Subject: New toy quadcopter with propeller guards

Hello,

We sell hobby toys online and want a small quadcopter for beginners, flown in living rooms and calm, damp gardens. Most of our returns are crash damage or parcels that arrive broken. It should therefore ship fully assembled and still fly after a 1 m drop in its padded carton. A buyer must be able to replace whatever crashes break most often, at home and with one small hand tool.

The craft may measure up to 430 mm across and 125 mm high, and weigh up to 140 g ready to fly. We want 7 minutes (0.12 h) of hover per charge and full lift of at least 1.4 times its weight. It has to stand on a lawn cut at 45 mm with its belly clear. The guards must keep the blades off a wall when it drifts in at 0.25 m/s. Pilots should be able to tell front from back at dusk.

It must take the pack we already stock: one 3.7 V, 500 mAh lithium cell, 43 x 25 x 9 mm, 14 g, rated for 10 A, on a two-pin plug with 2.0 mm pitch. Buyers charge it outside the craft and change it by hand. It also has to pair with our four-channel 2.4 GHz handset, and pass EN 62115 for electric toys, including the test with blocked motors.

We plan 100,000 a year. The craft sells for about $40, so it should leave the factory at under $10 without pack and handset.

Our maker is a toy moulder with a hand assembly line. Its moulds take two side pins at most, and nobody solders on the line; soldering is done beforehand on a separate bench.

Regards,
Product manager

## Design

**Seven minutes from one small cell**

The pack holds 3.7 V x 0.5 Ah = 1.85 Wh, and that governs the rotors. My mass budget is 107 g, but a tally of the pieces as drawn comes to about 123 g, so I size the drive for 123 g, or 0.30 N a rotor.

The cheapest drive is a propeller straight on the motor's shaft. A small motor then needs a small propeller, say 65 mm. The ideal power, T^1.5 / √(2ρA), is 1.86 W a rotor. At 58% blade efficiency, four take 12.8 W at the shafts. Even with loss-free motors the cell would be flat in under 9 minutes, and real ones lose a third. A 139 mm propeller needs only 0.87 W ideal, or 1.5 W at the shaft. I take that one, and accept a gear stage.

Brushless motors would last longer, but each needs a six-transistor bridge where a brushed one needs a single transistor. The $10 decides for brushed coreless motors, 7 x 20 mm.

In hover a propeller asks about 3.7 N·mm at 3,750 rpm. The motor gives 0.66 N·mm per ampere (14,500 rpm/V), so 1.05 N·mm at 1.6 A, far too little directly. Through 9 and 60 teeth, 6.67 to 1 at 90%, it gives 6.3 N·mm, or about 6 after the motor's own friction. At 4,800 rpm the motor turns at 32,000: 2.2 V of back-EMF and 0.9 V in the winding, which a 3.7 V cell can supply. I estimate 49 g of lift a rotor there, 196 g in all. At the motor's rated 1.1 A the rotor gets 4 N·mm, only 8% above hover.

The rotors stand 111.5 mm from the middle, 158 mm from their neighbours, which leaves nearly 19 mm between blade tips. Diagonal pairs turn alike and neighbours opposite ways, so the torques cancel.

**Keeping small gears in mesh**

Module 0.3 puts the shafts 10.35 mm apart, with 0.07 mm of backlash. That lets the centres close by about 0.1 mm before the teeth bind. If bearings and motor were held between the two shells, the 0.05 mm play of the shells' guide ribs would take half of that before any moulding error. So one acetal carrier holds both bronze bushes and the motor, and the motor's seat must lie within a 0.11 mm zone to the bushes. I choose acetal over nylon because nylon swells in damp air and would move the centres.

The rotor shaft is hardened 420 stainless steel, 1.48 mm in 1.52 mm bushes. Its collar carries the lift on the lower bush. The acetal wheel is pressed on below the collar, and an acetal sleeve above takes the propeller. In a parcel drop the motor could jump out of its seat, so a pin of the upper shell stands 0.4 mm over it.

**Body, guards and legs**

For the airframe I compare a central body with four tube arms against two half shells that include the arms. Tubes need eight joints and leads threaded by hand. At 100,000 a year two moulds are cheaper, and the leads are laid into an open shell. The shells are ABS with 0.8 mm walls, thin for the sake of mass, joined by ten screws from below, and by four more that also hold the pod caps. Polypropylene would be tougher, but it is softer and does not take cement, and the polystyrene lenses and canopy window are cemented in.

What breaks in a crash is separate and made of polypropylene, which bends before it cracks: propellers, guards and skids. Legs moulded onto the shell would save screws, but one broken leg would scrap the body.

A full ring round each rotor would be some 480 mm long. I use an open rim of 195 mm that covers 69 degrees to each side of the arm. A flat wall from any side still meets a guard at least 9 mm before it could meet a blade. The rim's inner edge passes 75.3 mm from the axis and the blade ends at 69.6, so there is 5.7 mm of room. A 123 g craft at 0.25 m/s carries 3.8 mJ. I estimate that the rim needs at least 1.7 N to close that room, so it absorbs ½ x 1.7 N x 5.7 mm = 4.8 mJ. The stiffness comes from a keel under each strut, 4.4 mm deep: the keel alone has about 20 mm⁴ of section, against 0.5 for the 0.9 mm strut.

Two skids, 98 mm long, hold the seam between the shells 75 mm above the floor. The lowest point of the belly, the battery latch's tab, is then 55 mm up. Each skid has two 3.9 mm pegs that take the bending and two screws that keep it on. Skid, lower shell and battery door each need two side pins in their moulds, which is the maker's limit.

**Current, leads and a blocked rotor**

The cell lies in a belly bay, 26.2 mm wide and 10 mm high, behind a polypropylene door with a moulded spring latch. The flight board sits on the bay's roof. Four motors at 1.6 A, with lights and logic, draw 6.6 A at most, under the connector's 9 A and the pack's 10 A.

Unlimited, a stalled motor would take about 4.5 A, or 4.5² x 0.55 Ω = 11 W in a can that weighs 3 g. A shunt for each motor therefore lets the processor hold it to 1.6 A, or 1.4 W. If a motor takes over 1.1 A with under 0.8 V of back-EMF for half a second, all four stop.

Each arm carries a motor pair and a light pair, held in a notched rib. All leads are soldered on the bench and end in keyed connectors, so the line only plugs them in. The switch has a three-pin plug, which can't be swapped with a light's. A 31 mm wire, a quarter wave at 2.4 GHz, points into the nose. One LED on each light board shines green in front and red behind; with a single colour, front and back would look alike at dusk.

**Assembly and repair**

Bushes and motor are pressed into the carrier. The shaft, with its wheel, goes up through the bushes so that the wheel slides into mesh in plain view, and the sleeve is pressed on. Drives, light boards, switch and flight board go into the lower shell, the leads are plugged in, and the upper shell is lowered over the sleeves. Pod caps, guards and propellers follow, then cell, door and skids.

At home, one screwdriver changes a propeller (one screw), a guard (one more, with the propeller off) or a skid (two). With propeller and cap off, a workshop can drive out a bent shaft with a 1 mm punch.

**Check against the brief**

Size is met: 390 mm of the 430 across the guards, corner to corner, and 112 mm of the 125 high. The lawn is met, with 55 mm under the belly for grass of 45. The pack, 43 x 25 x 9 mm, fits its bay, which leaves it at least 43.8 x 25.8 x 9.3 mm, and comes out by hand. Its plug must still be tried in the craft's socket, for key and polarity. Delivery fully assembled is met. Home repair is met for propellers, guards and skids; a bent shaft is a workshop job. Crash trials must show that shafts bend less often than those pieces break; otherwise the shaft needs a fixing that the screwdriver can undo.

Mass should be met at about 123 g of the 140, but must be weighed. It is 15% over my own budget, so little is left for stiffer parts. Lift, 196 / 123 = 1.6 times the weight against the 1.4 asked, lasts only 10 s before the motors are eased toward 1.1 A, and is to be tested. So is hover time: at 11 W, 0.12 h uses 1.32 Wh, 71% of the cell.

The 0.25 m/s drift is to be tested. These guards will not keep the blades clear in a crash at walking pace, and a table leg can pass between two of them. So can a child's hand or face, so safety is missed: before release the rims must close into full rings, and the blades need rounded, yielding edges, since fingers still reach them from above and below. Whether they then still hurt has to be tested on a dummy hand and face, both in a blow at walking pace and with fingers put in at full speed. The rings would stand under 1 mm apart, so their fit must be checked. More rim alone won't do: its inner half would rest on no strut, and I estimate that 0.05 N would bend it some 9 mm up or down, out of the blades' way. Struts for that half have still to be worked out. The further 4 x 285 mm of rim weighs some 5 g, which makes 128 g and a lift of 196 / 128 = 1.5 times the weight, before those struts. Hover then already asks 3.7 x 128 / 123 = 3.85 N·mm of the rated 4, so they must be light; mass, lift and hover time are to be tested with them on. The carton drop, pairing with the handset and visibility at dusk are also to be tested. Use in damp gardens is still open: the shells have air slots, and the model has no coating on the boards. They need one, and then a trial in wet grass.

EN 62115 is missed for now. The blocked-motor stop depends on a processor program still to be written, and there is no fuse behind it. Before release each motor's supply therefore needs its own, which carries 1.6 A and still opens when a low cell and a hot winding keep a blocked motor well under 4.5 A; its type has to be found by test, on a full and a nearly empty cell, with the motor blocked and its transistor shorted, and it costs a little voltage. The model still has the open rims, and lacks both the rounded, yielding blade edges and these fuses. The test house must also judge a battery door that opens without a tool; it may ask for a screw.

Cost is not costed; prices for pieces, moulds and line work must show whether it stays under $10. Brushed motors, one transistor for each, two main shells and a single gear stage serve it. The gears remain the delicate point: I estimate that one craft in twenty will have a rough mesh, and a pilot run must show it. Every drive must be run before it goes into the shell, so that a rough one stays out.

design.py (build123d, millimetres) builds the pieces and their assembly, and ends with product, the parts list, where each made piece names the folder of its shop programs. Its other words: bodies: what moves as one, the first standing still; joins: how the copies of a body hold; joints: a tree, each at 0 in the pose drawn; after: joints that move first; holds_by: the pair that keeps a setting, or hand, or load; lifted: off the floor for this move; stops: copies that meet at the end of a range; couples: gears, screws, belts and cables; cables: drawn only; order: each copy with the way it comes from, and how far; show: about six seconds of the product at work; limbs: a latch, tab or flap that bends as part of its piece; yearly: how many are made in a year; spec: the ratings, loads, sizes and flows of such a product; drives: what moves each axis; balances: it walks, flies, swims or balances; tolerances: datums, sizes and fits that matter, by piece. Part 1 of 2:

FILE: design.py
"""Toy quadcopter with propeller guards.

Airframe pieces are built about the middle of the seam between the shells, tail toward +x.
Arm pieces have x along their arm; pod pieces have their origin on the rotor axis, at the seam's level.
"""
import math
from functools import cache

from build123d import *


# ---- Layout
ROTOR_R = 111.5
SEAM_Z = 75  # above the floor
HEADING = 45
ARMS = {"front left": 225, "front right": 135, "rear right": 45, "rear left": 315}
BLADE_ANGLES = {"front left": 58.5, "front right": 38.5, "rear right": -45, "rear left": 0}  # from the arm
WALL = 0.8
DRAFT, BORE_DRAFT = 1.0, 0.7
SHUT_OFF = 3  # lean of the faces beside which the halves of a mould shut on each other
CORNER_R, CREASE_R = WALL / 2, 0.3  # in the corners between the shells' walls: inside, and outside or where room is short

# ---- Pan-head tapping screws (diameter, length, head, head's height): 1.7 for the airframe, 1.4 inside it
SHORT, LONG, SMALL = (1.7, 5, 3.2, 1.4), (1.7, 12, 3.2, 1.4), (1.4, 4, 2.7, 1.15)
HEAD_D = SHORT[2]
PILOT_D, CLEAR_D, BOSS_D, PILOT_DEPTH = 1.35, 2.0, 3.6, 4.7
WELL_D, WELL_WALL = 3.7, 0.6
SMALL_PILOT_D, SMALL_CLEAR_D, SMALL_BOSS_D, SMALL_DEPTH = 1.1, 1.7, 3, 4.2
SEAT = 1.0  # plastic or board under a screw's head
PLAY, LEAD_IN = 0.2, 0.3  # of pegs and other moulded slip fits
SPIGOT, SPIGOT_D = 1.0, 3.4  # upper bosses reach this far into the lower ones

# ---- Guide ribs along the seam, on the lower (-1) and the upper shell (1) in turn; each stands inside the other shell's wall
GUIDE_T, GUIDE_W, GUIDE_H, GUIDE_PLAY = 0.7, 1.3, 1.5, 0.05
ARM_GUIDES = [(1, 0.2, -1), (1, 0.6, 1), (2, 0.1, -1), (2, 0.38, 1), (2, 0.65, -1), (4, 0.33, -1), (4, 0.58, 1), (4, 0.84, -1), (5, 0.4, -1)]  # edge of the arm's outline, share of it, shell
POD_GUIDES = [(60, -1), (105, 1)]  # angle from the arm, shell
BODY_GUIDES = [(-55.25, 7.15, 153, -1), (-52.25, 12.2, 140, 1), (-47.85, 16.55, 124, -1), (-4, 26.5, 90, -1), (4, 26.5, 90, 1),
               (55, 20.85, 85, -1), (59.2, 15, 0, 1), (57.3, 5, 0, -1)]  # x, y, the way that the wall faces, shell

# ---- Arms: outline (x, y) from the waist round to the fuselage; roofs (height at the middle, fall along, fall across)
ARM_OUTLINE = [(24, 13.5), (33, 11.3), (60, 10), (100, 8.6), (100, -8.6)]
NOSE_WEB, TAIL_WEB = [(57, -10.4), (42, -20.5)], [(58.3, -11.4), (48, -23.5)]
ARM_BEND_R = 300  # inside
ROOF = (16, 0.11, 0.4)
KEEL = (9.5, 0.045, 0.28)
ARM_SCREWS, ARM_SCREW_Z = (46, 83.5), (4.5, 0.5)  # the bosses meet at these heights, a screw's length under the roof
BODY_SCREWS = [(-50.5, 0, 7.5), (52, 0, 6)]  # nose and tail
RIB_X, WIRE_Y = 56, 5.2  # wire ribs

# ---- Fuselage rows: x, half width at the seam, shoulder (y, z), edge of the crown (y, z), crown z
NOSE_X, TAIL_X = -56.4, 59.3
CANOPY = [
    (-40, 19.5, 18.3, 9.5, 8.5, 18.8, 20),
    (-28, 21.5, 20, 11.5, 9, 20.8, 22),
    (-10, 23.3, 21.4, 13.3, 9.5, 22.8, 24),
    (14, 23.5, 21.6, 14, 9.5, 24.3, 25.5),
    (30, 23, 21.5, 14.2, 10, 22.8, 24),
    (45, 22, 20.8, 14.4, 13, 19, 20.2),
    (66, 19.8, 18.8, 14.6, 16, 15.8, 16.7),
]
BELLY = [
    (-40, 19.5, 17.9, 6, 11.5, 15, 15.8),
    (-28, 21.5, 20.5, 7, 15, 15.2, 15.8),
    (-10, 23.3, 22, 7, 16, 15.3, 15.8),
    (14, 23.5, 22.2, 7, 16, 15.3, 15.8),
    (30, 23, 21.8, 7, 16, 15.3, 15.8),
    (45, 22, 21, 6, 14.5, 15.1, 15.7),
    (66, 19.8, 19.2, 3, 12, 6, 6.6),
]
BELLY_Z = -15
INLETS = [(-46.5, 5.2, 9), (-45.5, 8.6, 7), (49, 5.2, 11), (49, 8.6, 11), (49, 12, 11)]  # air for board and cell, under nose and tail: x, y, length
SCOOP = [(22, 5, 27), (31, 7.2, 21.3), (44, 10.8, 15.6), (68, 15.6, 7.2)]  # hollow between the fins: x, half width and height of its floor
SCOOP_BEAD = (35.4, 13, 0.7)  # across the hollow: x, length, radius
TAIL_NOTCH = [(57.3, -7.5), (62, -13), (62, 13), (57.3, 7.5)]
FIN_ROOT_Z, FIN_TIP = 10, (64.8, 14.3)
GILL = [(-16, 25), (-6, 18.4), (15, 18.4), (25, 25)]
GILL_Z = 12.8
GILL_SLIT = (4.5, 19.4, 22, 1.2)  # x, y, length, width
WINDOW_X, WINDOW_L, WINDOW_W = 1.5, 30, (8.4, 11)  # it widens toward the tail
HORN = [(54, 21), (64.5, 22), (65.5, 19.5), (58, 14)]  # tail corners of the lower shell
LENS_X, LENS_L, LENS_W, LENS_R = 69.7, 17, 9, 6.6
FLANGE = 1.1  # of lenses and window

# ---- Pods
POD_R, POD_TOP, POD_DEPTH = 16.5, 4.7, 6
POD_TAIL_X, POD_TAIL_R = -18.5, 5.5
LUG_X, LUG_D, CAP_LUG_H = 18.3, 5, 2.6
TOWER_D, TOWER_H, TOWER_HOLE = 14.2, 12, 7.8
HUMP_X, HUMP_L, HUMP_W, HUMP_H = -22, 17.3, 11.4, 13.3
HUMP_VENTS = [(-20.4, 2.8, 6, 1.3, -17, 9.6), (-8, 2.2, 6.4, 1.2, 0, 10.6)]  # x, y, length, width, angle, floor
CAP_ROWS = [(0, 0), (3.3, 0.15), (5.6, 1.7), (9.7, 5.8)]  # depth, and how far the wall has drawn in
CAP_SCREW_X, CAP_SPIGOT, CAP_WALL = -19.4, 3.5, 0.7  # the screw's boss reaches down into the cap
POD_FLANGE = 2.8  # of the lower shell, under each pod
CAP_GRILLE = (12, 5.4, 13, 1.5)  # air outlets: spokes, inner and outer radius, a spoke's width
CAP_PIP_D, CAP_PIP_GAP = 2.4, 0.55  # knocked from below, the grille bears on the shaft's end
POD_SLOT = (13.9, 1.2, 22, 48)  # beside the guard's ring: radius, width, from and to what angle

# ---- Drive
MODULE, PINION_TEETH, GEAR_TEETH, SHIFT = 0.3, 9, 60, 0.35
GEAR_SHIFT = -0.25  # the wheel stands a little deeper in mesh than the pinion's shift asks: the load parts the shafts by their play
PINION_THINNED, GEAR_THINNED = 0.03, 0.07  # the backlash; it leaves the centres 0.1 either way, which the acetal carrier holds in damp air too
RATIO = GEAR_TEETH / PINION_TEETH
MOTOR_X = -MODULE * (PINION_TEETH + GEAR_TEETH) / 2
MOTOR_D, MOTOR_L, MOTOR_Z, MOTOR_SHAFT_D = 7, 20, -9.8, 1.0
MOTOR_PIN_D, MOTOR_LEAD_R = 1.4, 1.8  # the pin over the motor stands on its axis, inside the circle of its leads
PINION_Z, PINION_H = -14, 3
SHAFT_D, SHAFT_TOP, COLLAR_D, COLLAR_T = 1.48, 16, 2.6, 0.6
GEAR_SEAT_D, SLEEVE_SEAT_D = 1.6, 1.38  # the upper knurl passes through the bushes
BUSH_D, BUSH_BORE, BUSH_L = 4, 1.52, 2
TUBE_D, TUBE_Z, END_PLAY = 5.6, (-10.6, 8.8), 0.4
GEAR_Z, GEAR_FACE, GEAR_HUB_TOP = -13.6, 1.8, TUBE_Z[0] - END_PLAY / 2 - COLLAR_T
SOCKET_D, SOCKET_TOP, SOCKET_SEAT, SOCKET_WINDOW = 9.1, SEAT, 3, 3.4
CARRIER_EARS, EAR_CUP = [(2, 12.4), (2, -12.4)], 1  # these two are cupped over their posts
CARRIER_SCREWS = [*CARRIER_EARS, (CAP_SCREW_X, 0)]
PEG_D = 1.8
GRIP, MOTOR_GRIP = 0.05, 0.09  # interference of plain press fits; bushes and motors lie between two stops as well
KNURL_GRIP = 0.012  # knurls and grooves are drawn plain; their crests stand 0.1 over the size and do the holding
BUSH_LIMITS, MOTOR_LIMITS, HUB_LIMITS = (-0.04, 0.03), (-0.045, 0.04), (-0.05, 0.015)  # under and over the moulded seats of bushes, motors and knurls
CENTRES_ZONE = 0.11  # position of the motor's seat to the bushes
SLEEVE_D, SLEEVE_Z, SLEEVE_FLAT, FLAT_L = 3.9, (TUBE_Z[1] + END_PLAY / 2, 27), 1.5, 6
JOURNAL_Z = (GEAR_HUB_TOP + COLLAR_T, SLEEVE_Z[0] + 0.3)

# ---- Propeller: blade rows are radius, height at y = 0, slope, camber, thickness
HUB_D, HUB_Z = 6.4, (11, 30.6)
PROP_R = 69.5
BLADE_PLAN = [(-2.5, -6.6), (3, -6.6), (21.5, -15.3), (PROP_R, -5.5), (PROP_R, 5.6), (36, 7), (2.5, 6.6)]
BLADE_ROWS = [(0, 29.6, 0, 0.003, 1.1), (12, 28.5, 0.25, 0.007, 0.95), (24, 27.6, 0.35, 0.01, 0.8), (36, 27.8, 0.33, 0.011, 0.8),
              (48, 28.2, 0.3, 0.012, 0.75), (60, 28.6, 0.28, 0.013, 0.75), (72, 28.9, 0.26, 0.014, 0.75)]

# ---- Guard
RING_R, RING_T = (7.3, 14), 2.3
RING_POCKET = (4, 1.3, 74, 96)  # width, depth, from and to what angle
GUARD_PEG, GUARD_PEG_D, GUARD_PEG_L = (-4.6, 9.5), 2.6, 3.2
GUARD_SCREW_X, GUARD_SEAT = 10.4, 1.2
STRUT_T, STRUT_BEND_X, STRUT_RISE = 0.9, 22, 0.23
STRUT = [(-4.8, 12), (20.5, 24.3), (41.2, 37.6), (44.4, 37.6), (44.4, 36), (29.6, 26.1), (28.6, 24.3), (30.4, 23.4), (48.6, 28.6), (50.2, 28), (49.2, 25.2), (20.5, 15.4), (8, 10.3)]
OUTER_BAR = [(42.6, 36.6, None), (42.4, 46, 12), (42, 55.4, 14.6), (41.7, 61.4, 20), (41.5, 64, 27.5), (41.4, 65.6, None)]  # x, y, z; the ends lie in strut and rim
INNER_BAR = [(48.4, 26.8, None), (61, 23.1, 16.6), (72.4, 19.5, 22.4), (77.2, 17.9, 30), (79.8, 17.1, None)]
BAR_W, BAR_T = 2.9, 1.3
# A keel under each strut forks with it, runs on under the bars and dies away toward the rim; it resists twist as well as bending
KEEL_ROOT, KEEL_FORK = (5, 12.9), (19, 19.3)
KEEL_W, KEEL_TAPER = (3.2, 2.5), 5  # width under the strut and under its branches; degrees a side
STRUT_KEEL_H, BAR_KEEL_H = (4.4, 3.4), (3.4, 3.2, 3, 2.8, 2.5, 2.2, 1.8, 1.3, 0.3)  # depths from the middle of strut or bar
ROOT_R = 16.9  # the struts are solid where they lie on the pod
RIM = [(28, 74.6), (50, 61.3), (80.4, 21.8)]
RIM_W, RIM_H, RIM_Z, RIM_RISE, KNOB_D = 3.4, 1.5, 30.5, 0.097, 5.8

# ---- Skid: front view (y, z, thickness) and side view (x, z) of a leg
SKID_PEG, SKID_PEG_D, SKID_PEG_L, SKID_FIT_L = (23, 19), 4, 4.5, 2.8
SKID_SCREW_X, SKID_FLANGE = 18.6, (5.6, 1.5)
SKID_SLOT, SKID_CLEAR_D = 0.6, 2.2  # the front socket locates a skid; the rear one is longer by so much, and the screws' holes are wide
SKID_SPLAY = [(19, -16.5, 3.8), (21, -19.8, 4.2), (30.7, -29, 3.6), (43, -44, 2.5), (52.3, -59, 1.9), (58.3, -77, 1.6)]
SKID_LEG = [(23, -15), (26, -20.5), (32.5, -29), (40.5, -44), (45.4, -57), (46.6, -63.8)]
SKID_W, SKID_CORNER = 4.4, 9
RAIL_Z, RAIL_W, RUNG_X = -59.5, 2.2, 17

# ---- Battery bay, door and switch
CELL = (43, 25, 9)
CELL_X = -2.5
BAY_X, BAY_W, BAY_TOP = (-24.6, 39.2), 26.2, -5
BAY_WINDOW = (32, -13)  # in roof and sides: length, height of its sills
BAY_TIE = (17.5, 35)  # four ribs tie its roof to the skids' bosses and lead the melt to the arms: x, slant
HINGE, PIN_D, PIN_L, KNUCKLE_D, KNUCKLE_L, DOOR_OPEN = (-28.2, -17), 1.5, 18, 3.6, 12, 100
GATE_RIB = (15.2, 6, 1.9)  # a rib on each side of the door (y, length, width); the sprue stands on one
LATCH_W, LATCH_T, LATCH_TOP, BARB, BARB_W, CATCH_PLAY = 12, 1.6, -2.5, 1.1, 2.4, 0.3  # a finger frees it with about 4 N
TAB_W, TAB_Z, TAB_LIP, TAB_TRAVEL = 16, BELLY_Z - 5, (6.4, 1.2), 1.9  # the tab's wings stop on the door; its lip (width, reach) pulls the door open
DOOR_RIB = (1, 2)  # width, depth
# The two-pin battery connector, 2.0 mm pitch, hangs on a lead from the board: it is mated outside the bay, then tucked in behind the cell
LEAD_SOCKET, PLUG_GRIP, LEAD_D = (4.2, 6.2, 8), 5, 1.1
LEAD_X, LEAD_Y, LEAD_Z = 28.5, -1.5, BELLY_Z + LEAD_SOCKET[0] / 2 + 0.4
LEAD_OPENING = (25, 33, -12.2, -6)  # in the bay's roof; the socket passes through it
LEAD_CLIP_X = 22.6  # a notched rib takes the pull off the board's solder joints
SWITCH_X, SWITCH_Z, SWITCH_EARS, SWITCH_TRAVEL = -36, -9, 7.5, 3
SWITCH_BODY, SWITCH_PLATE, SWITCH_HOLE, KNOB, KNOB_L = (5.7, 10.6, 5), (19.6, 0.4), 2.1, 3, 8  # SS-12F15

# ---- Boards
BOARD, BOARD_Z = (44, 33, 0.8), 0.4
BOARD_HOLES = [(x, y) for x in (-19, 19) for y in (-11.8, 11.8)]
BOARD_PEGS = [(-19, 7.2), (19, 7.2)]
MOTOR_AMPS, SHUNT_MILLIOHMS = 1.6, 33  # the limit of each motor's current, and the shunt that measures it
QUADRANTS = {"front left": (-1, -1), "front right": (-1, 1), "rear right": (1, 1), "rear left": (1, -1)}
MOTOR_SOCKET, LIGHT_SOCKET, SWITCH_SOCKET = (12.4, 13.3), (5.6, 13.6), (-19.2, 0)
PH, PICO = (5.9, 4.5, 6, 2, 0.75, 2), (4.25, 3.2, 4.2, 1.25, 0.5, 2)  # JST PH and Molex PicoBlade headers: length, width, height, pitch, holes, pins
PICO_3 = (5.5, *PICO[1:5], 3)  # the switch's has three pins, so that it can't be swapped with a light's; the middle one is empty
PLUG_PROUD = 1.8
LEAD_PADS, LEAD_HOLE = [(19.2, 1.9), (19.2, -1.9)], 1.1
ANTENNA_PAD, WIRE_HOLE = (-20, -6.6), 0.6
ANTENNA_D, ANTENNA_L, ANTENNA_RISE, ANTENNA_R = 0.5, 31, 6, 3  # a quarter wave at 2.4 GHz
LIGHT, LIGHT_Z = (19, 6, 0.8), -0.4
LED = (3.5, 2.8, 1.9)  # in the middle of each light board
LIGHT_PEGS, LIGHT_PADS = (-7.3, 7.3), [(-4.2, 1.1), (-4.2, -1.1)]


def post(x, y, z0, z1, d, draft=DRAFT):
    """A boss or core pin, d across at z0, that narrows toward z1."""
    h = abs(z1 - z0)
    plane = Plane((x, y, z0), z_dir=(0, 0, z1 - z0))
    return Solid.make_cone(d / 2, d / 2 - h * math.tan(math.radians(draft)), h, plane) if draft else Solid.make_cylinder(d / 2, h, plane)


def peg(x, y, z0, z1, d, lead=LEAD_IN, draft=0):
    """A peg, chamfered at z1, where it is d across."""
    neck = z1 - math.copysign(lead, z1 - z0)
    return post(x, y, neck, z0, d, -draft).fuse(post(x, y, neck, z1, d, 45))


def mouth(x, y, z, way, d, lead=LEAD_IN):
    """The countersink of a hole of diameter d that starts at z and runs up (way 1) or down (way -1)."""
    return post(x, y, z - way * 0.05, z + way * (lead + 0.05), d + 2 * (lead + 0.05), 45)


def block(x0, x1, y0, y1, z0, z1):
    return Solid.make_box(x1 - x0, y1 - y0, z1 - z0, Plane((x0, y0, z0)))


def turned(x, y, angle):
    a = math.radians(angle)
    return x * math.cos(a) - y * math.sin(a), x * math.sin(a) + y * math.cos(a)


def on_arms(points):
    return [turned(x, y, a) for a in ARMS.values() for x, y in points]


def each_arm(shape, x=0):
    return [shape.moved(Rot(0, 0, a) * Pos(x, 0, 0)) for a in ARMS.values()]


def rectangle(x0, x1, half_width):
    return [(x0, -half_width), (x1, -half_width), (x1, half_width), (x0, half_width)]


def outline(points, inset=0, plane=Plane.XY):
    wire = Wire.make_polygon(points)
    face = Face(wire.offset_2d(-inset, Kind.INTERSECTION) if inset else wire)
    return plane * (face if face.normal_at().Z > 0 else -face)


def drafted(face, z0, z1, angle=DRAFT, neutral=0):
    """A prism on face from z0 to z1 that has the face's size at the neutral height and narrows toward z1."""
    prism = Solid.extrude(face.moved(Pos(0, 0, z0)), (0, 0, z1 - z0))
    sides = [f for f in prism.faces() if abs(f.normal_at().Z) < 0.5]
    return prism.draft(sides, Plane((0, 0, neutral), z_dir=(0, 0, z1 - z0)), angle)


def stadium(x, length, width):
    with BuildSketch() as sketch:
        with Locations((x, 0)):
            SlotOverall(length, width)
    return sketch.face()


def teardrop(r, tail_r, z=0):
    """Outline of a pod: the circle round the rotor axis, drawn out toward the arm."""
    a = 90 + math.degrees(math.asin((r - tail_r) / -POD_TAIL_X))
    (x0, y0), (x1, y1) = turned(r, 0, a), turned(tail_r, 0, a)
    x1 += POD_TAIL_X
    return Face(Wire([Edge.make_three_point_arc((x0, -y0, z), (r, 0, z), (x0, y0, z)), Edge.make_line((x0, y0, z), (x1, y1, z)),
                      Edge.make_three_point_arc((x1, y1, z), (POD_TAIL_X - tail_r, 0, z), (x1, -y1, z)), Edge.make_line((x1, -y1, z), (x0, -y0, z))]))


# ---------------------------------------------------------------- Outer forms of the shells; inset gives the room inside
def row_at(rows, x):
    """The row at x, on a smooth curve through the rows."""
    k = max(0, min(sum(r[0] <= x for r in rows) - 1, len(rows) - 2))
    a, b, before, after = rows[k], rows[k + 1], rows[max(k - 1, 0)], rows[min(k + 2, len(rows) - 1)]
    h = b[0] - a[0]
    t = (x - a[0]) / h
    return [(1 + 2 * t) * (1 - t) ** 2 * p + t * t * (3 - 2 * t) * q + h * t * (1 - t) * ((1 - t) * (q - o) / (b[0] - before[0]) - t * (r - p) / (after[0] - a[0]))
            for o, p, q, r in zip(before[1:], a[1:], b[1:], after[1:])]


def fuselage_section(x, row, inset, side, fy=1.0, fz=1.0):
    """Flanks, rounded shoulders and crown; it reaches past the seam."""
    w, y1, z1, y2, z2, z3 = row
    chord = Vector(y2 - y1, z2 - z1)
    out = Vector(chord.Y, -chord.X).normalized()
    bulge = Vector(y1 + y2, z1 + z2) / 2 + out * (0.09 * chord.length - inset)
    points = [(w - inset, 0), (y1 - inset * 1.02, z1 - inset * 0.25), (bulge.X, bulge.Y), (y2 - inset * 0.33, z2 - inset), (0, z3 - inset)]
    points = [(y * fy, z * fz) for y, z in points]
    past = 2 + inset
    points[0] = (points[0][0] + past * (w - y1) / z1, -past)
    right, left = ([Vector(x, s * y, side * z) for y, z in points] for s in (1, -1))
    return Wire([Edge.make_line(right[0], right[1]), Edge.make_spline(right[1:4]), Edge.make_spline([right[3], right[4], left[3]]),
                 Edge.make_spline(left[3:0:-1]), Edge.make_line(left[1], left[0]), Edge.make_line(left[0], right[0])])


@cache
def fuselage(side, inset):
    rows = CANOPY if side > 0 else BELLY
    x0, x1 = rows[0][0], rows[-1][0]
    sections = []
    for angle in (80, 66, 52, 37, 20):  # the nose is a dome
        x = x0 + (NOSE_X + inset * (1 if side > 0 else 1.25) - x0) * math.sin(math.radians(angle)) / math.sin(math.radians(80))
        f = math.cos(math.radians(angle))
        sections.append(fuselage_section(x, row_at(rows, x0 + (x - x0) / 2), inset, side, f, f ** (0.8 if side > 0 else 1.25)))
    for k in range(15):
        x = x0 + (x1 - x0) * k / 14
        sections.append(fuselage_section(x, row_at(rows, x), inset * 1.03, side))
    return Solid.make_loft(sections)


def tent(side, inset):
    """All that lies within an arm's ridged roof (side 1) or keel (side -1)."""
    top, along, across = ROOF if side > 0 else KEEL
    top -= inset * math.hypot(1, along, across)
    gable = [(0, 0, top), (0, 40, top - 40 * across), (0, 40, -30), (0, -40, -30), (0, -40, top - 40 * across)]
    return Solid.extrude(Face(Wire.make_polygon([(x, y, side * z) for x, y, z in gable])), (105, 0, -side * 105 * along))


@cache
def cross(side, inset):
    """The four arms and the waist between them."""
    rear, front = ([turned(x, y, 45) for x, y in ARM_OUTLINE + web] for web in (TAIL_WEB, NOSE_WEB))
    half = [(-x, y) for x, y in front[::-1]] + rear
    plan = outline(half + [(x, -y) for x, y in half[::-1]], inset)
    if inset == WALL:  # the slight bend in each arm's side is eased, so that the corner's radius runs through it
        plan = plan.fillet_2d(ARM_BEND_R, [v for v in plan.vertices() if abs(math.hypot(v.X, v.Y) - math.hypot(*ARM_OUTLINE[2])) < WALL and abs(v.Y) > abs(v.X)])
    with BuildPart() as arms:
        add(each_arm(tent(side, inset)))
        add(drafted(plan, -side * (1.5 + inset), side * 17, 2 if side > 0 else 11), mode=Mode.INTERSECT)
    return arms.solid()


def scoop(grow):
    sections = []
    for k in range(7):
        x = SCOOP[0][0] + (SCOOP[-1][0] - SCOOP[0][0]) * k / 6
        w, z = row_at(SCOOP, x)
        w, z = w + grow * 0.9, z - grow * 1.12
        sections.append(Wire.make_polygon([(x, -w, z), (x, w, z), (x, w + 4.5, z + 16), (x, -w - 4.5, z + 16)]))
    return Solid.make_loft(sections)


def tail_notch(side, inset):
    return drafted(outline(TAIL_NOTCH, -inset), side * 20, -side * 6, 2)


def transom():
    """All that lies behind the tail wall and under the fins' tips."""
    wall = [(TAIL_X + z * math.tan(math.radians(SHUT_OFF)), z) for z in (-5, FIN_ROOT_Z)]
    side_view = [*wall, FIN_TIP, (80, FIN_TIP[1]), (80, -5)]
    return Solid.extrude(outline(side_view, plane=Plane.XZ.offset(-26)), (0, -52, 0))


@cache
def upper_pod(inset):
    with BuildPart() as pod:
        add(drafted(teardrop(POD_R - inset, POD_TAIL_R - inset), -1 - inset, POD_TOP - inset, 2))
        fillet(pod.faces().sort_by(Axis.Z)[-1].edges(), 1.7 - inset)
    with BuildPart() as tower:
        add(post(0, 0, 0, TOWER_H - inset, TOWER_D - 2 * inset))
        fillet(tower.faces().sort_by(Axis.Z)[-1].edges(), 1.4 - inset)
    with BuildSketch() as plan:
        with Locations((HUMP_X + inset, 0)):
            Rectangle(HUMP_L - 2 * inset, HUMP_W - 2 * inset, align=(Align.MIN, Align.CENTER))
        fillet(plan.vertices().group_by(Axis.X)[0], 4.4 - inset)
        fillet(plan.vertices().group_by(Axis.X)[-1], 2.2 - inset)
    with BuildPart() as hump:
        add(drafted(plan.face(), 0.5, HUMP_H - inset, neutral=POD_TOP))
        fillet(hump.faces().sort_by(Axis.Z)[-1].edges(), 1.6 - inset)
    return pod.part.fuse(tower.part, hump.part).solid()


@cache
def upper_form(inset):
    with BuildPart() as form:
        add(fuselage(1, inset))
        add([scoop(inset), tail_notch(1, inset)], mode=Mode.SUBTRACT)
        for s in (1, -1):
            add(drafted(outline([(x, s * y) for x, y in GILL], -inset), 26, GILL_Z - inset, 28, GILL_Z - inset), mode=Mode.SUBTRACT)
        if inset:
            add(drafted(outline(rectangle(TAIL_X - inset - 0.1, 90, 30)), 30, -6, BORE_DRAFT), mode=Mode.SUBTRACT)
        else:
            add([transom(), block(FIN_TIP[0], 90, -30, 30, 0, 30)], mode=Mode.SUBTRACT)
        add(cross(1, inset))
        add(each_arm(upper_pod(inset), ROTOR_R))
    return form.solid()


def bay(grow):
    return drafted(outline(rectangle(BAY_X[0] - grow, BAY_X[1] + grow, BAY_W / 2 + grow)), -25, BAY_TOP + grow, neutral=BELLY_Z)


@cache
def lower_form(inset):
    with BuildPart() as pod:
        add(drafted(teardrop(POD_R - inset, POD_TAIL_R - inset), 1 + inset, inset - POD_DEPTH))
    with BuildPart() as form:
        add(fuselage(-1, inset))
        add(drafted(outline(rectangle(-90, TAIL_X - inset, 40)), 10, BELLY_Z + inset, 2), mode=Mode.INTERSECT)
        add(tail_notch(-1, inset), mode=Mode.SUBTRACT)
        add(cross(-1, inset))
        add(each_arm(pod.part, ROTOR_R))
        add(bay(inset), mode=Mode.SUBTRACT)
    return form.solid()


def creases(form, convex, least):
    """The convex or the concave edges of a form at which its skin turns by more than the least angle, each with its middle."""
    normals = {}
    for face in form.faces():
        for edge in face.edges():
            normals.setdefault(edge, []).append(face.normal_at(edge @ 0.5))
    sharp = [(edge, edge @ 0.5, n[0] - n[-1]) for edge, n in normals.items() if n[0].get_angle(n[-1]) > least]
    return [(edge, p) for edge, p, across in sharp if form.is_inside(p + across * 0.02) != convex]


@cache
def shell_skin(side):
    """The outside of the upper (1) or lower shell (-1), with a radius at the roots of arms, pods, humps and towers, and in gills, scoop and bay."""
    form = upper_form(0) if side > 0 else lower_form(0)
    under_fin = lambda p: abs(p.Z - FIN_ROOT_Z) < 0.01
    over_ridge = lambda p: p.Z > POD_TOP and abs(math.hypot(p.X, p.Y) - ROTOR_R - HUMP_X) < HUMP_W / 4
    return form.fillet(CREASE_R, [edge for edge, p in creases(form, False, 35) if side * p.Z > 0 and not under_fin(p) and not over_ridge(p)])


@cache
def shell_room(side):
    """The room inside that shell, with a radius along the arms' sides and the gills' ledges, and round the floors of belly and pods, the bay's foot and the tail wall."""
    form = upper_form(WALL) if side > 0 else lower_form(WALL)
    corners = [(edge, p) for edge, p in creases(form, True, 50 if side > 0 else 33) if side * p.Z > 0]
    room = form.fillet(CORNER_R, [edge for edge, p in corners if p.Z < FIN_ROOT_Z + WALL])
    ledges = [edge for edge, p in corners if abs(p.Z - GILL_Z + WALL) < 0.01 and p.X < GILL[-1][0]]
    return room.fillet(CREASE_R, ledges) if ledges else room


def shell_screws():
    return [(*turned(x, 0, a), z) for a in ARMS.values() for x, z in zip(ARM_SCREWS, ARM_SCREW_Z)] + BODY_SCREWS


def guide_tip(lean):
    """The end of a guide rib: it stands on z = 0, its face looks along +x, and its top is chamfered as a lead-in."""
    rows = [(0, 0), (GUIDE_H - 0.7, lean), (GUIDE_H, lean + 0.5)]
    return Solid.make_loft([outline(rectangle(-GUIDE_W + 0.02 * z, -back, GUIDE_T / 2 - 0.02 * z)).moved(Pos(0, 0, z)).outer_wire() for z, back in rows], ruled=True)


def guide_root(reach, depth):
    """The rib under that end, which runs on past its face into a wall or post."""
    return drafted(outline(rectangle(-GUIDE_W, reach, GUIDE_T / 2)), -depth, 0, BORE_DRAFT)


def seam_guides(side):
    """Places of one shell's guide ribs."""
    half = [(x, y, angle) for x, y, angle, shell in BODY_GUIDES if shell == side]
    for i, web in ((1, TAIL_WEB), (-1, NOSE_WEB)):
        corners = [Vector(p) for p in ARM_OUTLINE + web]
        spots = [(ROTOR_R + turned(POD_R, 0, a)[0], turned(POD_R, 0, s * a)[1], s * a) for a, shell in POD_GUIDES if shell == side for s in (1, -1)]
        for k, share, shell in ARM_GUIDES:
            edge = corners[k + 1] - corners[k]
            if shell == side:
                spots.append((corners[k].X + share * edge.X, corners[k].Y + share * edge.Y, 90 + math.degrees(math.atan2(edge.Y, edge.X))))
        half += [(i * turned(x, y, 45)[0], turned(x, y, 45)[1], 90 + i * (angle - 45)) for x, y, angle in spots]
    return [Pos(x, s * y) * Rot(0, 0, s * angle) * Pos(-WALL - GUIDE_PLAY, 0) * Rot(90 + 90 * side, 0, 0) for x, y, angle in half for s in (1, -1)]


def skid_sockets():
    return [(i * SKID_PEG[0], j * SKID_PEG[1]) for i in (1, -1) for j in (1, -1)]


def skid_screws():
    return [(i * SKID_SCREW_X, j * SKID_PEG[1]) for i in (1, -1) for j in (1, -1)]


def skid_peg(x, y, d, length, form=post):
    """Straight where it bears, then tapered as a lead-in."""
    return form(x, y, BELLY_Z, BELLY_Z + SKID_FIT_L, d, 0).fuse(form(x, y, BELLY_Z + SKID_FIT_L, BELLY_Z + length, d, 5))


def at_socket(x, y, z0, z1, d, draft):
    """A post at a skid's socket; at the rear ones it is drawn out into a slot."""
    if x < 0:
        return post(x, y, z0, z1, d, draft)
    plan = stadium(x, d + SKID_SLOT, d).moved(Pos(0, y, 0))
    return drafted(plan, z0, z1, draft, z0) if draft else Solid.extrude(plan.moved(Pos(0, 0, z0)), (0, 0, z1 - z0))


def window_prism(grow):
    with BuildSketch() as plan:
        half = [(WINDOW_X + s * WINDOW_L / 2, width / 2) for s, width in zip((-1, 1), WINDOW_W)]
        add(outline(half + [(x, -y) for x, y in half[::-1]], -grow))
        fillet(plan.vertices(), 1.5 + grow)
    return Solid.extrude(plan.face().moved(Pos(0, 0, 16)), (0, 0, 14))


def vent(x, y, length, width, angle, z0, z1):
    return Solid.extrude(stadium(0, length, width).moved(Pos(x, y, z0) * Rot(0, 0, angle)), (0, 0, z1 - z0))


def guard_pegs():
    return [(GUARD_PEG[0], s * GUARD_PEG[1]) for s in (1, -1)]


def hump_vents():
    """Two slots run over each end of the motor's hump, and narrow downward."""
    return [drafted(stadium(0, length, width).moved(Pos(x, s * y) * Rot(0, 0, s * angle)), HUMP_H + 1, floor, SHUT_OFF, HUMP_H - WALL)
            for x, y, length, width, angle, floor in HUMP_VENTS for s in (1, -1)]


def pod_slots():
    radius, width, start, end = POD_SLOT
    with BuildSketch(Plane.XY.offset(POD_TOP - 1.5)) as slots:
        for angles in ((start, end), (-end, -start)):
            SlotArc(Edge.make_circle(radius, start_angle=angles[0], end_angle=angles[1]), width)
    return [Solid.extrude(face, (0, 0, 2)) for face in slots.sketch.faces()]


def scoop_bead():
    x, length, radius = SCOOP_BEAD
    return Solid.make_cylinder(radius, length, Plane((x, -length / 2, row_at(SCOOP, x)[1] - radius / 2), z_dir=(0, 1, 0)))


def make_upper_shell():
    root, tip = guide_root(WALL / 2 + 0.2, 12), guide_tip(0.2)
    with BuildPart() as bosses:
        for x, y, z in shell_screws():  # cored up to the roof, so that it doesn't sink
            boss = post(x, y, z + LEAD_IN, 26, SPIGOT_D, -BORE_DRAFT).fuse(post(x, y, z + LEAD_IN, z, SPIGOT_D, 45))
            add(boss.cut(post(x, y, z, 27, PILOT_D, 0), mouth(x, y, z, 1, PILOT_D, 0.2)))
        for x, y in on_arms([(ROTOR_R + GUARD_SCREW_X, 0)]):
            add(post(x, y, 0, POD_TOP, BOSS_D, -DRAFT))
        for x, y in on_arms([(ROTOR_R + x, y) for x, y in guard_pegs()]):
            add(post(x, y, POD_TOP - GUARD_PEG_L, POD_TOP, GUARD_PEG_D + 2 * WALL, -DRAFT))
        for x, y in on_arms([(ROTOR_R + MOTOR_X, 0)]):  # a pin over each motor keeps it in mesh
            add(post(x, y, MOTOR_Z + MOTOR_L + 0.4, HUMP_H, MOTOR_PIN_D, -DRAFT))
        add([place * root for place in seam_guides(1)])
        add(upper_form(WALL / 2), mode=Mode.INTERSECT)
    with BuildPart() as shell:
        add([shell_skin(1), scoop_bead(), *each_arm(drafted(stadium(LUG_X - 1.1, BOSS_D + 2.2, BOSS_D), 0, POD_TOP - 0.1), ROTOR_R)])
        add([block(-150, 150, -150, 150, -10, 0), shell_room(1)], mode=Mode.SUBTRACT)
        add([bosses.part, *(place * tip for place in seam_guides(1))])
        # Pods: shaft hole, cooling slots, the guard's pegs and screw, the screw in the lug
        holes = [post(0, 0, TOWER_H - 2, TOWER_H + 0.5, TOWER_HOLE, 0), *hump_vents(), *pod_slots(),
                 *(vent(-9.8, s * 8.4, 3.8, 1.4, s * 40, 3, 6) for s in (1, -1)),
                 *(post(x, y, 0, POD_TOP, GUARD_PEG_D, 0).fuse(mouth(x, y, POD_TOP, -1, GUARD_PEG_D)) for x, y in guard_pegs()),
                 post(GUARD_SCREW_X, 0, -1, POD_TOP + 1, PILOT_D, 0), post(LUG_X, 0, 0, POD_TOP - 0.8, PILOT_D, 0)]
        slit_x, slit_y, length, width = GILL_SLIT
        add([*(h for hole in holes for h in each_arm(hole, ROTOR_R)), *each_arm(lens_prism(0)), window_prism(0),
             *(vent(slit_x, s * slit_y, length, width, 0, GILL_Z - 1.5, GILL_Z + 1) for s in (1, -1))], mode=Mode.SUBTRACT)
    return shell.part


def screw_wells(grow=0):
    """Wells in the underside for the heads of the shell screws."""
    return [post(x, y, z - SEAT + grow, -19, WELL_D + 2 * grow, -BORE_DRAFT) for x, y, z in shell_screws()]


def latch_slot(front=BAY_X[1] - 7, floor=BELLY_Z + WALL):
    """Through the bay's roof and rear wall; its floor is the latch's catch."""
    return drafted(outline(rectangle(front, BAY_X[1] + 2.5, LATCH_W / 2 + 0.8)), 0, floor, SHUT_OFF, BELLY_Z)


def bay_window():
    length, sill = BAY_WINDOW
    return drafted(outline(rectangle(-length / 2, length / 2, BAY_W / 2 + 2.5 * WALL)), 0, sill, SHUT_OFF, BAY_TOP)


def rooted(rib, wall, angle=60):
    """A rib on a patch of its wall, with a radius at the root."""
    with BuildPart() as both:
        add(wall)
        add(rib)
        fillet([edge for edge, _ in creases(both.solid(), False, angle)], CREASE_R)
    return both.solid()


def bay_ties():
    (x, slant), y = BAY_TIE, BAY_W / 2 + WALL
    rib = drafted(outline(rectangle(-WALL, 12, GUIDE_T / 2 - 0.05)), -12, 0, BORE_DRAFT).moved(Pos(x, y, BAY_TOP + WALL / 2) * Rot(0, 0, 90 - slant))
    tie = rooted(rib, bay(WALL - 0.02) & block(x - 1.2, x + 2, y - 2, y + 1, BELLY_Z - 3, 0), 45)
    pair = [tie, tie.mirror(Plane.XZ)]
    return pair + [tie.mirror(Plane.YZ) for tie in pair]


def cell_stops():
    x, y = CELL_X + CELL[0] / 2 + 0.4, BAY_W / 2
    rib = drafted(outline(rectangle(x, x + 1.1, 2.1)).moved(Pos(0, y - 1.8, 0)), BAY_TOP + 0.3, BELLY_Z + 0.5, BORE_DRAFT, BAY_TOP)
    stop = rooted(rib, block(x - 0.6, x + 1.7, y - 4.5, y + WALL / 2, BELLY_Z + 0.1, BAY_TOP + WALL / 2).cut(bay(0)))
    return [stop, stop.mirror(Plane.XZ)]


def hinge_mouths(y, d):
    """Countersinks at both ends of a bore along the door's hinge."""
    return [Plane((HINGE[0], s * y, HINGE[1]), z_dir=(0, -s, 0)).location * mouth(0, 0, 0, 1, d) for s in (1, -1)]


def make_lower_shell():
    floor = WALL - POD_DEPTH
    root, tip = guide_root(WALL / 2 + 0.2, 16), guide_tip(0.1)
    shell_boss = lambda x, y, z, foot: post(x, y, z + SPIGOT, foot, WELL_D + 2 * WELL_WALL, -BORE_DRAFT)
    pods = lambda points: on_arms([(ROTOR_R + x, y) for x, y in points])
    # Guides beside and beyond the switch's plate, and inside each cap's rim
    switch_guides = [Pos(SWITCH_X, s * SWITCH_EARS, SWITCH_Z) * Rot(0, 0, angle) * Pos(-reach - PLAY / 2, 0) for s in (1, -1)
                     for angle, reach in ((0, SWITCH_BODY[0] / 2), (180, SWITCH_BODY[0] / 2), (-90 * s, SWITCH_PLATE[0] / 2 - SWITCH_EARS))]
    cap_guides = [Rot(0, 0, s * POD_GUIDES[0][0]) * Pos(POD_R - CAP_WALL - 0.3, 0, -POD_DEPTH) * Rot(180, 0, 0) * tip for s in (1, -1)]
    with BuildPart() as rib:  # across each arm, notched for the wires
        add(rooted(drafted(outline(rectangle(RIB_X - GUIDE_T / 2, RIB_X + GUIDE_T / 2, 12)), -9, -0.2, BORE_DRAFT), block(RIB_X - 1, RIB_X + 1, -13, 13, -10, 0).cut(tent(-1, WALL))))
        add([block(RIB_X - 1, RIB_X + 1, s * WIRE_Y - 1, s * WIRE_Y + 1, -2, 1) for s in (1, -1)], mode=Mode.SUBTRACT)
    with BuildPart() as posts:
        add([*(shell_boss(*screw, -18) for screw in shell_screws() if screw not in BODY_SCREWS),
             *(at_socket(x, y, BELLY_Z + SKID_PEG_L + 0.5 + WALL, -18, SKID_PEG_D + 2 * WALL, -DRAFT) for x, y in skid_sockets()),
             *(post(x, y, BELLY_Z + PILOT_DEPTH + WALL, -18, BOSS_D, -DRAFT) for x, y in skid_screws()),
             *(post(x, y, -LEAD_IN, -POD_DEPTH, SMALL_BOSS_D, -DRAFT).fuse(post(x, y, -LEAD_IN, 0, SMALL_BOSS_D, 45)) for x, y in pods(CARRIER_EARS)),
             *(tie for x, y in CARRIER_EARS for tie in each_arm(Pos(x, y, -EAR_CUP - 0.4) * Rot(0, 0, math.degrees(math.atan2(y, x))) * guide_root(4, 5), ROTOR_R)),
             *(post(x, y, 0, -POD_DEPTH, BOSS_D, -DRAFT) for x, y in pods([(CAP_SCREW_X, 0)])),
             *(post(x, y, LIGHT_Z, -9, PEG_D + 0.6, -BORE_DRAFT) for x, y in on_arms([(LENS_X + x, 0) for x in LIGHT_PEGS])),
             *(post(SWITCH_X, s * SWITCH_EARS, SWITCH_Z, BELLY_Z, BOSS_D, -DRAFT) for s in (1, -1)), *(place * guide_root(1.5, 7) for place in switch_guides),
             *(place * root for place in seam_guides(-1)), *each_arm(rib.part), *bay_ties()])
        add(lower_form(WALL / 2), mode=Mode.INTERSECT)
    with BuildPart() as lugs:
        for s in (1, -1):
            with BuildSketch(Plane.XZ.offset(s * (KNUCKLE_L / 2 + 0.2))):
                with Locations(HINGE):
                    Circle(KNUCKLE_D / 2)
                    Rectangle(KNUCKLE_D, BELLY_Z - HINGE[1] + 0.3, align=(Align.CENTER, Align.MIN))
                    Circle((PIN_D - KNURL_GRIP) / 2, mode=Mode.SUBTRACT)
            extrude(amount=s * ((PIN_L - KNUCKLE_L) / 2 - 0.2))
        add(hinge_mouths(PIN_L / 2, PIN_D), mode=Mode.SUBTRACT)
    with BuildPart() as clip:
        add(drafted(outline(rectangle(LEAD_CLIP_X - 0.45, LEAD_CLIP_X + 0.45, 2.6)), BAY_TOP + WALL / 2, BOARD_Z - 1.6, BORE_DRAFT, BAY_TOP))
        add(block(LEAD_CLIP_X - 1, LEAD_CLIP_X + 1, -LEAD_D, LEAD_D, BAY_TOP + WALL + 0.6, 0), mode=Mode.SUBTRACT)
    with BuildSketch(Plane.XY.offset(floor - 2)) as opening:  # in each pod, for gear and motor
        add(teardrop(POD_R - POD_FLANGE, POD_TAIL_R - POD_FLANGE))
        with Locations(*CARRIER_EARS):
            Circle(SMALL_BOSS_D / 2 + 0.6, mode=Mode.SUBTRACT)
        with Locations((CAP_SCREW_X + BOSS_D / 2 + 0.8, 0)):
            Rectangle(10, 20, align=(Align.MAX, Align.CENTER), mode=Mode.SUBTRACT)
    with BuildPart() as room:  # the tall bosses in nose and tail have a radius at the root
        add(shell_room(-1))
        add([shell_boss(*screw, -18) for screw in BODY_SCREWS], mode=Mode.SUBTRACT)
        fillet([edge for edge in room.edges(Select.NEW) if (edge @ 0.5).Z < 0], CREASE_R)
    with BuildPart() as shell:
        add([shell_skin(-1), *each_arm(post(LUG_X, 0, 0, -POD_DEPTH, LUG_D), ROTOR_R),
             *(drafted(outline([(x, s * y) for x, y in HORN]), 0, -1.4, 12) for s in (1, -1)),
             *(at_socket(x, y, BELLY_Z, -5, SKID_PEG_D + 2 * WALL + 0.2, -DRAFT) for x, y in skid_sockets()),
             *(post(x, y, BELLY_Z, -5, BOSS_D + 0.2, -DRAFT) for x, y in skid_screws()),
             *(drafted(stadium(0, *GATE_RIB[1:]).moved(Pos(0, s * GATE_RIB[0], 0)), BELLY_Z + 0.5, HINGE[1] - KNUCKLE_D / 2, 2, BELLY_Z) for s in (1, -1))])
        add([block(-150, 150, -150, 150, 0, 10), room.part, bay_window()], mode=Mode.SUBTRACT)
        # Posts and guides, pegs for the boards, hinge lugs, the lead's clip, stops behind the cell and ribs over its ends (its middle may swell)
        add([posts.part, lugs.part, clip.part, *(shell_boss(*screw, -0.5) for screw in shell_screws()),
             *(place * tip for place in seam_guides(-1) + switch_guides), *(g for guide in cap_guides for g in each_arm(guide, ROTOR_R)),
             *(peg(x, y, floor, -POD_DEPTH - CAP_SPIGOT, SPIGOT_D, draft=DRAFT) for x, y in pods([(CAP_SCREW_X, 0)])),
             *(block(x - 0.5, x + 0.5, -CELL[1] / 2 + 2, CELL[1] / 2 - 2, BELLY_Z + CELL[2] + 0.3, BAY_TOP + WALL / 2) for x in (CELL_X + s * (CELL[0] / 2 - 2) for s in (1, -1))),
             *(post(x, y, BOARD_Z, BAY_TOP + WALL / 2, SMALL_BOSS_D, -DRAFT) for x, y in BOARD_HOLES),
             *(post(x, y, BOARD_Z, BAY_TOP + WALL / 2, PEG_D + 0.4, -DRAFT).fuse(peg(x, y, BOARD_Z, BOARD_Z + BOARD[2] + 0.8, PEG_D, 0.5)) for x, y in BOARD_PEGS),
             *(peg(x, y, LIGHT_Z - 0.5, LIGHT_Z + LIGHT[2] + 0.5, PEG_D, 0.4) for x, y in on_arms([(LENS_X + x, 0) for x in LIGHT_PEGS])),
             *cell_stops()])
        # Pods: the way for gear and motor, and the screws of carrier and cap
        pod_holes = [Solid.extrude(opening.sketch.face(), (0, 0, 3)), post(LUG_X, 0, 1, -7, CLEAR_D, -BORE_DRAFT),
                     *(post(x, y, 0, -SMALL_DEPTH, SMALL_PILOT_D, 0) for x, y in CARRIER_SCREWS), post(CAP_SCREW_X, 0, -11, PILOT_DEPTH - POD_DEPTH - CAP_SPIGOT, PILOT_D, 0)]
        add([*(h for hole in pod_holes for h in each_arm(hole, ROTOR_R)), *screw_wells(),
             *(post(x, y, z, z + SPIGOT, SPIGOT_D + PLAY, 0).fuse(mouth(x, y, z + SPIGOT, -1, SPIGOT_D + PLAY), post(x, y, z - 2, z, CLEAR_D, 0)) for x, y, z in shell_screws()),
             *(skid_peg(x, y, SKID_PEG_D, SKID_PEG_L + 0.5, at_socket) for x, y in skid_sockets()),
             *(post(x, y, BELLY_Z, BELLY_Z + PILOT_DEPTH, PILOT_D + 0.05, BORE_DRAFT) for x, y in skid_screws()),
             *(post(x, y, BOARD_Z, BOARD_Z - SMALL_DEPTH, SMALL_PILOT_D, 0) for x, y in BOARD_HOLES),
             *(post(SWITCH_X, s * SWITCH_EARS, SWITCH_Z, BELLY_Z + WALL, PILOT_D, 0) for s in (1, -1)),
             block(SWITCH_X - KNOB / 2 - 0.5, SWITCH_X + KNOB / 2 + 0.5, -(KNOB + SWITCH_TRAVEL) / 2 - 0.5, (KNOB + SWITCH_TRAVEL) / 2 + 0.5, BELLY_Z - 1, BELLY_Z + 2),
             *(vent(x, s * y, length, 2.2, 0, BELLY_Z - 1, -3) for x, y, length in INLETS for s in (1, -1)),
             latch_slot(), block(*LEAD_OPENING, BAY_TOP - 1, BAY_TOP + 2)], mode=Mode.SUBTRACT)
    return shell.part


# ---------------------------------------------------------------- Glazing and caps
def lens_crown(inset, ribbed=False):
    """A cylinder that lies along the arm's ridge; ribs on it scatter the light."""
    r = LENS_R - inset
    pitch = 1.4
    ridge = [((k - 16) * pitch / 2, r - 0.18 * (k % 2)) for k in range(33)] if ribbed else [(-11.2, r), (11.2, r)]
    crown = Solid.revolve(outline([(-11.2, 0), *ridge, (11.2, 0)]), 360, Axis.X)
    return crown.moved(Pos(LENS_X, 0, ROOF[0] - ROOF[1] * LENS_X + 0.45 - LENS_R) * Rot(0, math.degrees(math.atan(ROOF[1])), 0) * Rot(-90, 0, 0))


def lens_prism(grow):
    return Solid.extrude(stadium(LENS_X, LENS_L + 2 * grow, LENS_W + 2 * grow).moved(Pos(0, 0, 2)), (0, 0, 10))


def make_arm_lens():
    with BuildPart() as lens:
        add(lens_prism(FLANGE) & tent(1, WALL))
        add(lens_prism(-PLAY / 2) & lens_crown(0, ribbed=True))
        add(tent(1, WALL + 0.85), mode=Mode.SUBTRACT)
        add(lens_prism(-1) & lens_crown(1.05), mode=Mode.SUBTRACT)
    return lens.part


def make_canopy_window():
    with BuildPart() as window:
        add(window_prism(FLANGE) & fuselage(1, WALL))
        add(window_prism(-PLAY / 2) & fuselage(1, 0))
        add(fuselage(1, WALL + 0.8), mode=Mode.SUBTRACT)
        add(window_prism(-1) & fuselage(1, WALL + 0.1), mode=Mode.SUBTRACT)  # the pane is cored to one wall
    return window.part


def cap_form(inset):
    rows = [(-inset, 0, 1.05), (*CAP_ROWS[1], 1.1), (*CAP_ROWS[2], 1.3), (CAP_ROWS[3][0] - inset, CAP_ROWS[3][1] - inset, 1.4)]
    return Solid.make_loft([teardrop(POD_R - 0.15 - inset * lean - k, POD_TAIL_R - 0.15 - inset * 1.15 - 0.3 * k, -POD_DEPTH - depth).outer_wire() for depth, k, lean in rows], ruled=True)


def cap_well(grow=0):
    return post(CAP_SCREW_X, 0, -POD_DEPTH - CAP_SPIGOT - SEAT + grow, -20, WELL_D + 2 * grow, -BORE_DRAFT)


def make_pod_cap():
    spokes, inner, outer, width = CAP_GRILLE
    seat = -POD_DEPTH - CAP_SPIGOT
    with BuildSketch(Plane.XY.offset(-18)) as grille:
        Circle(outer)
        Circle(inner, mode=Mode.SUBTRACT)
        with PolarLocations(outer, spokes):
            Rectangle(2 * outer, width, mode=Mode.SUBTRACT)
    with BuildPart() as cap:
        add(cap_form(0))
        add(drafted(stadium(LUG_X - 1.2, LUG_D + 2.2, LUG_D - 0.2), -POD_DEPTH, -POD_DEPTH - CAP_LUG_H, neutral=-POD_DEPTH))
        add(cap_form(CAP_WALL), mode=Mode.SUBTRACT)
        add(post(CAP_SCREW_X, 0, seat + SPIGOT, -20, WELL_D + 2 * CAP_WALL, -BORE_DRAFT) & cap_form(CAP_WALL / 2))
        add([cap_well(), post(CAP_SCREW_X, 0, seat, seat - 2, CLEAR_D, 0), post(LUG_X, 0, -5, -10, CLEAR_D, 0), post(LUG_X, 0, -POD_DEPTH, 1.2 * SEAT - POD_DEPTH - CAP_LUG_H, HEAD_D - 0.2),
             post(CAP_SCREW_X, 0, seat, seat + SPIGOT, SPIGOT_D + PLAY, 0).fuse(mouth(CAP_SCREW_X, 0, seat + SPIGOT, -1, SPIGOT_D + PLAY))], mode=Mode.SUBTRACT)
        extrude(grille.sketch, amount=8, mode=Mode.SUBTRACT)
        add(post(0, 0, GEAR_Z - LEAD_IN - CAP_PIP_GAP, CAP_WALL / 2 - POD_DEPTH - CAP_ROWS[-1][0], CAP_PIP_D, -10))
    return cap.part

# ---------------------------------------------------------------- Guard
def strut_z(x):
    return POD_TOP + RING_T - STRUT_T / 2 + STRUT_RISE * max(x - STRUT_BEND_X, 0)


def rim_z(x):
    return RIM_Z + RIM_RISE * (x - RIM[0][0])


def strut_slab(below, above):
    xs = (-20, STRUT_BEND_X, 56)
    return Solid.extrude(outline([(x, strut_z(x) + below) for x in xs] + [(x, strut_z(x) + above) for x in xs[::-1]], plane=Plane.XZ.offset(-42)), (0, -84, 0))


def rim_slab(below, above):
    xs = (15, 95)
    return Solid.extrude(outline([(x, rim_z(x) + below) for x in xs] + [(x, rim_z(x) + above) for x in xs[::-1]], plane=Plane.XZ.offset(-90)), (0, -180, 0))


def bar_path(rows, s):
    """Centre line of a guard's bar, in an upright plane from its knee to the rim, and that plane's normal."""
    a, b = Vector(rows[0][0], s * rows[0][1]), Vector(rows[-1][0], s * rows[-1][1])
    way = (b - a).normalized()
    heights = [strut_z(a.X), *(r[2] for r in rows[1:-1]), rim_z(b.X)]
    points = [a + way * (Vector(r[0], s * r[1]) - a).dot(way) + Vector(0, 0, z) for r, z in zip(rows, heights)]
    return Edge.make_spline(points, [(points[1] - points[0]).normalized(), (way + Vector(0, 0, 1)).normalized()]), Vector(-way.Y, way.X)


def rim_plan(width=RIM_W):
    with BuildSketch() as plan:
        with BuildLine():
            Polyline(*RIM, *((x, -y) for x, y in RIM[::-1]))
            offset(amount=width / 2)
        make_face()
    return plan.face()


def under_rim(depth=32):
    """A ridge that bears the rim at its middle, a tenth wider on each side, with flanks that lean out."""
    outlines = []
    for down in (0, depth):
        plan = rim_plan(RIM_W + 0.2 + 2 * down * math.tan(math.radians(SHUT_OFF))).moved(Pos(0, 0, -10))
        layer = Solid.extrude(plan, (0, 0, 60)) & rim_slab(-down - 1, -down)
        outlines.append(layer.faces().filter_by(lambda face: face.normal_at().Z > 0.9)[0].outer_wire())
    return Solid.make_loft(outlines, ruled=True)


def keel_section(centre, across, down, width, depth):
    half = lambda v: width / 2 - v * math.tan(math.radians(KEEL_TAPER))
    return Wire.make_polygon([centre + across * s * half(v) + down * v for s, v in ((-1, -0.1), (1, -0.1), (1, depth), (-1, depth))])


def bar_keel(path, across):
    steps = [k / (len(BAR_KEEL_H) - 1) for k in range(len(BAR_KEEL_H))]
    downs = [across.cross(path % t) if t else Vector(0, 0, -1) for t in steps]
    return Solid.make_loft([keel_section(path @ t, across, down, KEEL_W[1], depth) for t, down, depth in zip(steps, downs, BAR_KEEL_H)])


def strut_keel(start, end, s, width, depths):
    """A straight keel with a round end."""
    a, b = (Vector(x, s * y, strut_z(x)) for x, y in (start, end))
    across = Vector(a.Y - b.Y, b.X - a.X).normalized()
    keel = Solid.make_loft([keel_section(p, across, Vector(0, 0, -1), width, depth) for p, depth in zip((a, b), depths)], ruled=True)
    return [keel & strut_slab(-10, 0.1), post(b.X, b.Y, b.Z, b.Z - depths[1] - 0.1, width + 0.1, KEEL_TAPER)]


def bar_web(path, across, z, width):
    """An upright wall from a bar's centre line to the height z."""
    a, b = path @ 0, path @ 1
    side = Face(Wire([path, *Wire.make_polygon([b, (b.X, b.Y, z), (a.X, a.Y, z), a], close=False).edges()]))
    return Solid.extrude(side.moved(Pos(across * -width / 2)), across * width)


def make_guard():
    with BuildPart() as rim:
        extrude(rim_plan(), amount=50, both=True)
        add(rim_slab(-RIM_H / 2, RIM_H / 2), mode=Mode.INTERSECT)
        fillet([e for f in rim.faces() if abs(f.normal_at().Z) > 0.9 for e in f.edges()], 0.55)
    ridge = under_rim()
    with BuildPart() as struts:
        for s in (1, -1):
            extrude(outline([(x, s * y) for x, y in STRUT]), amount=20)
        add(strut_slab(-STRUT_T / 2, STRUT_T / 2).fuse(post(0, 0, POD_TOP, strut_z(0), 2 * ROOT_R + 1, -20)), mode=Mode.INTERSECT)
        for s in (1, -1):
            add(strut_keel(KEEL_ROOT, KEEL_FORK, s, KEEL_W[0], (STRUT_KEEL_H[0],) * 2))
            for rows in (OUTER_BAR, INNER_BAR):
                add(strut_keel(KEEL_FORK, rows[0][:2], s, KEEL_W[1], STRUT_KEEL_H))
        add(post(0, 0, POD_TOP, -1, 2 * ROOT_R, -2), mode=Mode.SUBTRACT)
    with BuildPart() as guard:
        # A C-ring round the pod's tower
        with BuildSketch(Plane.XY.offset(POD_TOP)):
            end = math.degrees(math.atan2(GUARD_PEG[1], GUARD_PEG[0]))
            SlotArc(Edge.make_circle(sum(RING_R) / 2, start_angle=-end, end_angle=end), RING_R[1] - RING_R[0])
        extrude(amount=RING_T)
        with BuildSketch(Plane.XY.offset(POD_TOP)):  # cored from below, between struts and pegs
            width, depth, start, stop = RING_POCKET
            for angles in ((start, stop), (-stop, -start)):
                SlotArc(Edge.make_circle(sum(RING_R) / 2, start_angle=angles[0], end_angle=angles[1]), width)
        extrude(amount=depth, mode=Mode.SUBTRACT)
        add([peg(x, y, POD_TOP, POD_TOP - GUARD_PEG_L, GUARD_PEG_D - PLAY, 0.5) for x, y in guard_pegs()])
        add(struts.part)
        for s in (1, -1):
            for rows in (OUTER_BAR, INNER_BAR):
                path, across = bar_path(rows, s)
                with BuildSketch(Plane(path @ 0, x_dir=across, z_dir=path % 0)):
                    RectangleRounded(BAR_W, BAR_T, 0.5)
                sweep(path=path)
                add([bar_keel(path, across), bar_web(path, across, 50, BAR_W - 0.1) & ridge])  # the web fills the wedge under the rim
        add(rim.part)
        with Locations(*((RIM[0][0], s * RIM[0][1], RIM_Z) for s in (1, -1))):
            add(knob())
        add([post(GUARD_SCREW_X, 0, 0, 9, CLEAR_D, 0), post(GUARD_SCREW_X, 0, POD_TOP + GUARD_SEAT, 9, HEAD_D + 0.3, 0)], mode=Mode.SUBTRACT)
    return guard.part


def knob():
    with BuildPart() as part:
        Cylinder(KNOB_D / 2, RIM_H + 1.6)
        fillet(part.edges().filter_by(GeomType.CIRCLE), 1.4)
    return part.part


# ---------------------------------------------------------------- Skid
def skid_splay(share):
    """The skid seen from the front, at a share of its thickness from the middle: straight down from the peg, then curving out to the foot."""
    points = [Vector(-70, y + share * t, z) for y, z, t in SKID_SPLAY]
    return [Edge.make_line((-70, points[0].Y, 10), points[0]), Edge.make_spline(points, [(0, 0, -1), (0, 0.22, -1)], scale=False)]


def skid_band():
    edges = skid_splay(-0.5) + skid_splay(0.5)
    edges += [Edge.make_line(edges[0] @ 0, edges[2] @ 0), Edge.make_line(edges[1] @ 1, edges[3] @ 1)]
    return Solid.extrude(Face(Wire(edges)), (140, 0, 0))


def skid_loop(grow):
    """Side view of what lies within the skid's centre line, grown by so much."""
    foot_z, corner_x = SKID_W / 2 - SEAM_Z, SKID_LEG[-1][0] - SKID_CORNER
    centre = Edge.make_spline([Vector(p) for p in SKID_LEG], [(0, -1), (0, -1)], scale=False)
    beside = [centre @ t + Vector(-(centre % t).Y, (centre % t).X) * grow for t in (0, 0.08, 0.2, 0.35, 0.5, 0.65, 0.82, 1)]
    with BuildSketch() as sketch:
        with BuildLine():
            leg = Spline(beside, tangents=((0, -1), (0, -1)), tangent_scalars=(1, 1))
            corner = TangentArc(leg @ 1, (corner_x, foot_z - grow), tangent=(0, -1))
            Line(corner @ 1, (0, foot_z - grow))
            Line(leg @ 0, (0, BELLY_Z))
            mirror(about=Plane.YZ)
        make_face()
    return sketch.sketch
